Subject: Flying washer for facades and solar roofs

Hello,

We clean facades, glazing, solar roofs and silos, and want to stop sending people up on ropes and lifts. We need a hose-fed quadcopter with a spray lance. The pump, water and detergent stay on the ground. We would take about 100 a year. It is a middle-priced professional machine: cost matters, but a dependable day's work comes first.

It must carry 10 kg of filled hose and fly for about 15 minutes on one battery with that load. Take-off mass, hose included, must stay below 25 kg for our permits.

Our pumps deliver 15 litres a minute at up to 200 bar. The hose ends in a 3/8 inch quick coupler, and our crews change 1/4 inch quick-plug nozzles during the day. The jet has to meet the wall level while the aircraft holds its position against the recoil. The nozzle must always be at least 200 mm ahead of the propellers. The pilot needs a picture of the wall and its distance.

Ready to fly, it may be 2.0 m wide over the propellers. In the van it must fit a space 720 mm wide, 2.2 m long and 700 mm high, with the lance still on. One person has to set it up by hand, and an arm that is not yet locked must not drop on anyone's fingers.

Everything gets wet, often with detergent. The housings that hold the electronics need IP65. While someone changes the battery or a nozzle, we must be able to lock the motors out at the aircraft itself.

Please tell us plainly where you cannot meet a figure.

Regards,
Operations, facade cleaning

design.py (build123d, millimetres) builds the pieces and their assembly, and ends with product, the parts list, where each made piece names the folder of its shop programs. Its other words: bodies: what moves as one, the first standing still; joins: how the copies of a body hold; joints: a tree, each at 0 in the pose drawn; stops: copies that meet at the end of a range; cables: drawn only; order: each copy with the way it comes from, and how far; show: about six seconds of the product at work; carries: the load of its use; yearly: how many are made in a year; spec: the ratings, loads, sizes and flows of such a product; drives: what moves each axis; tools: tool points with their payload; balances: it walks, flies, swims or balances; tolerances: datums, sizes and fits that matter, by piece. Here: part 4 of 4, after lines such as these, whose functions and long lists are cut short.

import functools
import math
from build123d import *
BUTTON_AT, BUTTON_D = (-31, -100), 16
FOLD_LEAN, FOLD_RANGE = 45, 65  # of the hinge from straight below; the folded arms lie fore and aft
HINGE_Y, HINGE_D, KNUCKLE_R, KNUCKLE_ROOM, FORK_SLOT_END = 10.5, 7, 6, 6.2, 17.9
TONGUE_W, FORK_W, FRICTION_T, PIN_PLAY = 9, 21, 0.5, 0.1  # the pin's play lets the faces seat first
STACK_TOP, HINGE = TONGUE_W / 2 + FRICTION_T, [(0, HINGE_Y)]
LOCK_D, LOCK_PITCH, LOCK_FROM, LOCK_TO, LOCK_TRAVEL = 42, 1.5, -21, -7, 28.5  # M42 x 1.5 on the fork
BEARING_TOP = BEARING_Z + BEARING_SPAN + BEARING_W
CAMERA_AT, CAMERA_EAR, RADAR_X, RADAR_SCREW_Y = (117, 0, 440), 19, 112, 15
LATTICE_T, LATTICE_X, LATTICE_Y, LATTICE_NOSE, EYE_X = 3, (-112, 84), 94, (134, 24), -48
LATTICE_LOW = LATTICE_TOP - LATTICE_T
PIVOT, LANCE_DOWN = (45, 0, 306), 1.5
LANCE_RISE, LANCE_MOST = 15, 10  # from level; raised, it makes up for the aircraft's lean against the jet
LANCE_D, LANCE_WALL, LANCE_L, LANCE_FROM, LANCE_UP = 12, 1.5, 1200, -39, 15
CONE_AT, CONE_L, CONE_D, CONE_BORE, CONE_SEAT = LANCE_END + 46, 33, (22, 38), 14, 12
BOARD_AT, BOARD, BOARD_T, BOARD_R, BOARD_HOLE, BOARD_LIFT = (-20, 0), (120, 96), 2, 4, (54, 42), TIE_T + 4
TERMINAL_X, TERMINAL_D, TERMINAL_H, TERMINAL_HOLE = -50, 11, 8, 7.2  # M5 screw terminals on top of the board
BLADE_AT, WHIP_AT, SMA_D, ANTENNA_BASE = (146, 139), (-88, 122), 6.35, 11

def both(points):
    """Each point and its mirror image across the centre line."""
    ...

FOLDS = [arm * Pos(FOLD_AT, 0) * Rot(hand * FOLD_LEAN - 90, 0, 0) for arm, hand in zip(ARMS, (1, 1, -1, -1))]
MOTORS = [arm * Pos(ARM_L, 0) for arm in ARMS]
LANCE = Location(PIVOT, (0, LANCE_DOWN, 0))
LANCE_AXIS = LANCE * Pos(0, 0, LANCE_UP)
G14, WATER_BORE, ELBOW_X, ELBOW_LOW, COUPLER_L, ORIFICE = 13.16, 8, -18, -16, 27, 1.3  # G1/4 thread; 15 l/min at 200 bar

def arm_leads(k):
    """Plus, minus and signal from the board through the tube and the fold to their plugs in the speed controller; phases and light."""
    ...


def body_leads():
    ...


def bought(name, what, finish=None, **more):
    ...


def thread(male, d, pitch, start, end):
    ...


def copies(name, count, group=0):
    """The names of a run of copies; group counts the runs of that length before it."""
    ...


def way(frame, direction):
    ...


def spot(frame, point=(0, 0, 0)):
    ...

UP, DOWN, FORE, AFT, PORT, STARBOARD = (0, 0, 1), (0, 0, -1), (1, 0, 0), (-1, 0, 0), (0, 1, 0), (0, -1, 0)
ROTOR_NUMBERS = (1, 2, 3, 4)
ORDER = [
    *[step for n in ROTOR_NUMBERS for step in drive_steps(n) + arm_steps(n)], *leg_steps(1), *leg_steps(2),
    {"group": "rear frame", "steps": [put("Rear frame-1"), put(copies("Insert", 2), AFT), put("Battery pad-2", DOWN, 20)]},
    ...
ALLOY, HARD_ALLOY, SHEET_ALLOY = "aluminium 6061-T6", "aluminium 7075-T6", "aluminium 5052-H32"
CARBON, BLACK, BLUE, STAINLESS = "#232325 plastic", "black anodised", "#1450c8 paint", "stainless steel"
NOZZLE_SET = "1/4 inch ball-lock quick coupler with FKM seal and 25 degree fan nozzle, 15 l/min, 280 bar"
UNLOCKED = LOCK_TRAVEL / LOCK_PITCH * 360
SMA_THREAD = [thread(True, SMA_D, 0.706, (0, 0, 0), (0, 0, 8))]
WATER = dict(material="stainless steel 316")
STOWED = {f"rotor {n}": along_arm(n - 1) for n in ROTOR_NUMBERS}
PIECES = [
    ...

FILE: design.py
    bought("Arm plug", "XT60 board socket with its plug, 30 A, 60 A peak", "yellow plastic", material="PA6", grams=8),
    bought("Board terminal", "solder-in screw terminal M5, 200 A", "brass", material="brass C360", grams=5,
           threads=[thread(False, 5, 0.8, (0, 0, -2), (0, 0, BOARD_T + TERMINAL_H))]),
    bought("Flight controller", "flight controller with inertial sensors and barometer, 5 V 3 W", "orange plastic", material=ALLOY, grams=70),
    bought("Video radio", "video and telemetry radio 2.4 GHz, 12 V 4 W", "grey plastic", material=ALLOY, grams=40),
    bought("Control receiver", "control receiver 868 MHz, 5 V 0.5 W", "black plastic", material="ABS", grams=14),
    bought("Satellite receiver", "GNSS receiver with compass, 5 V 1 W", "black plastic", material="ABS", grams=40),
    bought("Camera", "sealed pilot's camera 12 V 2 W", "black plastic", material="ABS", grams=30),
    bought("Radar", "sealed wall distance radar sensor 60 GHz, 5 V 1.5 W", "#b9b2a6 plastic", material="ABS", grams=60,
           threads=[thread(False, 3, 0.5, (x, y, 0), (x, y, 8)) for x, y in both([(0, RADAR_SCREW_Y)])]),
    bought("Blade antenna", "blade antenna 2.4 GHz, SMA bulkhead", "black plastic", material="ABS", grams=18, threads=SMA_THREAD),
    bought("Whip antenna", "whip antenna 868 MHz, SMA bulkhead", "#3a3a3a plastic", material="ABS", grams=6, threads=SMA_THREAD),
    bought("Antenna nut", "SMA bulkhead nut 1/4-36", "brass", material="brass C360", grams=0.5, threads=[thread(False, SMA_D, 0.706, (0, 0, 0), (0, 0, 2))]),
    bought("Arming button", "sealed push button 16 mm, 24 V 2 A", STAINLESS, material="stainless steel 304", grams=12,
           threads=[thread(True, BUTTON_D, 1, (0, 0, 0), (0, 0, -12))]),
    bought("Button nut", "panel nut M16 x 1", STAINLESS, material="stainless steel 304", grams=3, threads=[thread(False, BUTTON_D, 1, (0, 0, 0), (0, 0, 3))]),
    bought("Inlet elbow", "cutting-ring elbow 12 x G1/4, 400 bar", STAINLESS, **WATER, grams=70,
           threads=[thread(False, G14, 1.337, (ELBOW_X, 0, ELBOW_LOW), (ELBOW_X, 0, ELBOW_LOW + 10))]),
    bought("Inlet plug", "quick plug 3/8 inch x G1/4 with captive FKM seal, 280 bar", STAINLESS, **WATER, grams=30,
           threads=[thread(True, G14, 1.337, (0, 0, 0), (0, 0, 9))]),
    bought("Tip fitting", "cutting-ring fitting 12 x G1/4 with captive FKM seal, 400 bar", STAINLESS, **WATER, grams=25,
           threads=[thread(True, G14, 1.337, (0, 0, 2), (0, 0, 11))]),
    bought("Coupler", NOZZLE_SET, STAINLESS, **WATER, grams=42, threads=[thread(False, G14, 1.337, (0, 0, 0), (0, 0, 10))]),
    bought("Nozzle", NOZZLE_SET, STAINLESS, **WATER, grams=40),
]

JOINS = [
    ["Window-1", "Nose cover-1", "glue"], ["Nozzle cone-1", "Nozzle-1", "glue"], ["Rocker switch-1", "Pod shell-1", "snap"],
    # self-adhesive foam, or foam tape that can be cut to change the unit
    *[[f"{name}-1", f"{seat}-1", "glue"] for name, seat in (
        ("Gasket", "Bottom plate"), ("Pod gasket", "Pod shell"), ("Rocker gasket", "Pod shell"), ("Battery pad", "Tail cover"), ("Damper", "Bottom plate"),
        ("Flight controller", "Damper"), ("Video radio", "Bottom plate"), ("Control receiver", "Bottom plate"), ("Satellite receiver", "Pod shell"))],
    ["Gasket-2", "Top plate-1", "glue"], ["Battery pad-2", "Rear frame-1", "glue"], ["Battery pad-3", "Front frame-1", "glue"],
    ["Battery plug-1", "Battery socket-1", "press"],
    ["Inlet elbow-1", "Lance-1", "crimp"], ["Tip fitting-1", "Lance-1", "crimp"],  # a nut drives a cutting ring into the tube
    *[join for n in (1, 2) for join in (
        [f"Insert-{n}", "Rear frame-1", "press"], [f"Insert-{n + 2}", "Tail cover-1", "press"],  # knurled, and melted in
        [f"Wire seal-{n}", "Tail band-1", "press"], [f"Wire seal-{n + 2}", "Pod shell-1", "press"],
        [f"Lance clamp-{n}", "Lance-1", "clamp"], [f"Leg socket-{n}", f"Leg-{n}", "clamp"],
        [f"Skid tee-{n}", f"Leg-{n}", "clamp"], [f"Skid tee-{n}", f"Skid-{n}", "glue"], [f"Board terminal-{n}", "Power board-1", "solder"],
        *[[name, f"Skid-{n}", "press"] for name in copies("Skid cap", 2, n - 1)])],
    *[join for n in ROTOR_NUMBERS for join in (
        [f"Root collar-{n}", f"Inner tube-{n}", "glue"], [f"Fork socket-{n}", f"Inner tube-{n}", "glue"], [f"Tongue socket-{n}", f"Outer tube-{n}", "glue"],
        *[[name, f"Root collar-{n}", "glue"] for name in copies("Collar seal", 2, n - 1)], [f"Tube seal-{n}", f"Inner tube-{n}", "press"],
        *[[name, f"Tongue socket-{n}", "glue"] for name in copies("Friction washer", 2, n - 1)],
        [f"Motor cap-{n}", f"Outer tube-{n}", "clamp"], [f"Motor base-{n}", f"Outer tube-{n}", "clamp"],
        [f"Navigation light-{n}", f"Base lid-{n}", "glue"], [f"Stator-{n}", f"Stator carrier-{n}", "press"], [f"Magnet ring-{n}", f"Bell-{n}", "glue"],
        [f"Shaft-{n}", f"Bell-{n}", "press"], [f"Arm plug-{n}", "Power board-1", "solder"],
        [f"Fold bush-{2 * n - 1}", f"Fork socket-{n}", "glue"], [f"Fold bush-{2 * n}", f"Tongue socket-{n}", "glue"],
        # held by their sprung contacts, and pulled by hand
        *[[name, f"Speed controller-{n}", "press"] for name in (*copies("Bullet plug", 4, n - 1), f"Bullet socket-{n}", f"Signal plug-{n}", f"Light plug-{n}")],
        [f"Bearing outer ring-{2 * n}", f"Stator carrier-{n}", "press"], [f"Bearing spacer-{n}", f"Stator carrier-{n}", "glue"])],  # retaining compound
]

BODIES = {"frame": ["Bottom plate-1"], "lance": [
    *[f"{name}-1" for name in ("Lance", "Inlet elbow", "Inlet plug", "Tip fitting", "Coupler", "Nozzle", "Nozzle cone", "Spring washer", "Wing nut")],
    *copies("Lance clamp", 2), *copies("Lance pinch screw", 2), *copies("Lance washer", 2, 1), "Lance bolt-2"]}
JOINTS = [{"name": "lance pitch", "type": "hinge", "on": "frame", "moves": "lance", "at": list(PIVOT), "axis": [0, 1, 0],
           "range": [-LANCE_RISE - LANCE_DOWN, LANCE_MOST - LANCE_DOWN], "holds_by": ["Lance washer-4", "Lance cheek-1"]}]
for k, n in enumerate(ROTOR_NUMBERS):
    BODIES[f"arm {n}"] = [
        *[f"{name}-{n}" for name in ("Tongue socket", "Outer tube", "Motor base", "Lead bush", "Motor cap", "Base lid", "Speed controller",
                                     "Bullet socket", "Signal plug", "Light plug", "Navigation light", "Stator carrier", "Bearing spacer",
                                     "Wave washer", "Stator")],
        f"Fold bush-{2 * n}", *copies("Pin screw", 6, k)[3:],
        *[name for piece, count in (("Cap screw", 4), ("Lid screw", 4), ("Motor screw", 4), ("Controller screw", 2), ("Bullet plug", 4),
                                    ("Bearing outer ring", 2), ("Friction washer", 2), ("Phase grommet", 3)) for name in copies(piece, count, k)]]
    BODIES[f"sleeve {n}"] = [f"Lock sleeve-{n}", f"Friction ring-{n}"]
    BODIES[f"rotor {n}"] = [
        *[f"{name}-{n}" for name in ("Magnet ring", "Bell", "Shaft", "Shaft spacer", "Thrust washer", "Shaft screw", "Propeller plate")],
        f"Propeller CCW-{n}" if n < 3 else f"Propeller CW-{n - 2}", *copies("Propeller screw", 4, k), *copies("Bearing inner ring", 2, k)]
    JOINTS += [
        {"name": f"fold {n}", "type": "hinge", "on": "frame", "moves": f"arm {n}", "at": spot(FOLDS[k], (0, HINGE_Y, 0)), "axis": way(FOLDS[k], UP),
         "range": [0, FOLD_RANGE], "after": {f"lock {n}": UNLOCKED, **STOWED}, "holds_by": [f"Friction washer-{2 * n}", f"Fork socket-{n}"]},
        # The sleeve leaves the fork's thread after eight turns, and is pushed on along the tongue socket up to the pin screws.
        {"name": f"lock {n}", "type": "screw", "on": f"arm {n}", "moves": f"sleeve {n}", "at": spot(FOLDS[k]), "axis": way(FOLDS[k], FORE),
         "pitch": LOCK_PITCH, "range": [0, UNLOCKED], "comes_out": True, "holds_by": [f"Friction ring-{n}", f"Tongue socket-{n}"]},
        {"name": f"rotor {n}", "type": "hinge", "on": f"arm {n}", "moves": f"rotor {n}", "at": spot(MOTORS[k], (0, 0, BEARING_TOP)), "axis": [0, 0, 1]}]


def all_four(joint, value):
    return {f"{joint} {n}": value for n in ROTOR_NUMBERS}


def spun(turns):
    """All rotors after so many turns, neighbours turning opposite ways."""
    return {f"rotor {n}": 360 * turns * (1 if n < 3 else -1) for n in ROTOR_NUMBERS}


product = {
    "name": "Cleaning quadcopter with spray lance",
    "yearly": 100,
    "balances": True,
    "pieces": {name: piece for entry in PIECES for name, piece in entry.items()},
    "bodies": BODIES,
    "joins": JOINS,
    "joints": JOINTS,
    "stops": [*[{"joint": "lance pitch", "at": at, "between": ["Lance bolt-2", "Lance cheek-1"]} for at in JOINTS[0]["range"]],
              *[{"joint": f"fold {n}", "at": at, "between": [f"Tongue socket-{n}", f"Fork socket-{n}"]} for n in ROTOR_NUMBERS for at in (0, FOLD_RANGE)]],
    "drives": [{"joint": f"rotor {n}", "by": [f"Stator-{n}", f"Magnet ring-{n}"], "rated": 2.8, "peak": 5, "speed": 23400, "brake": False}
               for n in ROTOR_NUMBERS],
    "tools": [{"on": "Hose eye-1", "at": [EYE_X, 0, LATTICE_LOW - 24], "payload_kg": 10},
              {"on": "Nozzle-1", "at": spot(LANCE_AXIS, (CONE_AT + CONE_L, 0, 0)), "payload_kg": 0}],
    # Rails: 44.4 V, 70 A in loaded hover and 200 A peak, from the fused battery through its plug (the isolator), the socket and two 8 AWG leads
    # to the power board's screw terminals; 5 V 3 A and 12 V 1 A from two converters on the board, behind a fuse.
    # Each motor: three plugged phase leads to the speed controller under it, which an XT60, two 12 AWG leads and their bullets feed (52 A peak).
    # Each arm's white lead: motor signal, ground, and 12 V through a 0.2 A resettable fuse of its own, which the speed controller passes on
    # to its light socket, and so to the navigation light's plug and lead.
    # The motors have no brake or encoder.
    # Flight controller: alone on 5 V, with current and voltage from the board; satellite receiver, radar, control receiver, arming button
    # and rocker switch on its ports.
    # Video radio: 12 V and telemetry by way of the flight controller; the camera and both blade antennas hang on it.
    # Stop: the arming button and the radio's motor cut take the signal from all four speed controllers. The pod's rocker switch locks out arming;
    # it is read only while disarmed, so a fault in it or its lead can't stop a rotor in flight. No switch lies in the 44.4 V rail: only the fuse and
    # the latched plug, whose leading contact charges the capacitors through a resistor.
    "cables": [cable for k in range(4) for cable in arm_leads(k)] + body_leads(),
    "order": ORDER,
    "show": [{"move": {**all_four("lock", UNLOCKED), **STOWED}, "seconds": 0.6}, {"move": all_four("fold", FOLD_RANGE), "seconds": 0.7},
             {"move": all_four("fold", 0), "seconds": 0.7}, {"move": {**all_four("lock", 0), "lance pitch": -14}, "seconds": 0.6},
             {"move": spun(1), "seconds": 1}, {"move": spun(6), "seconds": 2.4, "steady": True}, {"move": {**spun(7), "lance pitch": 0}, "seconds": 1}],
    # The lower lug and the tongue's face on it line up the two heads for the sleeve
    "tolerances": {name: {"features": [{"at": [0, HINGE_Y - KNUCKLE_R + 1, z], "place": 0.02}]}
                   for name, z in (("Fork socket", -STACK_TOP), ("Tongue socket", -TONGUE_W / 2))},
    "carries": [{"on": ["Hose eye-1"], "newtons": 100}],
    "spec": {
        "grams": 14900,
        "volts": 44.4, "watts": 3100, "run_hours": 0.26,
        "ip": 65,  # of the body and the pod; the drives are open, with varnished windings and potted controllers
        "loads": [*[{"on": f"Propeller plate-{n}", "newtons": 260, "way": [0, 0, 1]} for n in (1, 2)],  # a front and a rear arm
                  {"on": "Nozzle-1", "newtons": 150, "way": way(LANCE, AFT)}, {"in": "Lance-1", "bar": 200}],
        "flows": [{"of": "water", "bar": 200, "in": spot(LANCE_AXIS, (LANCE_FROM + ELBOW_X, 0, ELBOW_LOW - 24)),
                   "out": spot(LANCE_AXIS, (CONE_AT + CONE_SEAT - 1, 0, 0)), "bore": 1.3}],
    },
}
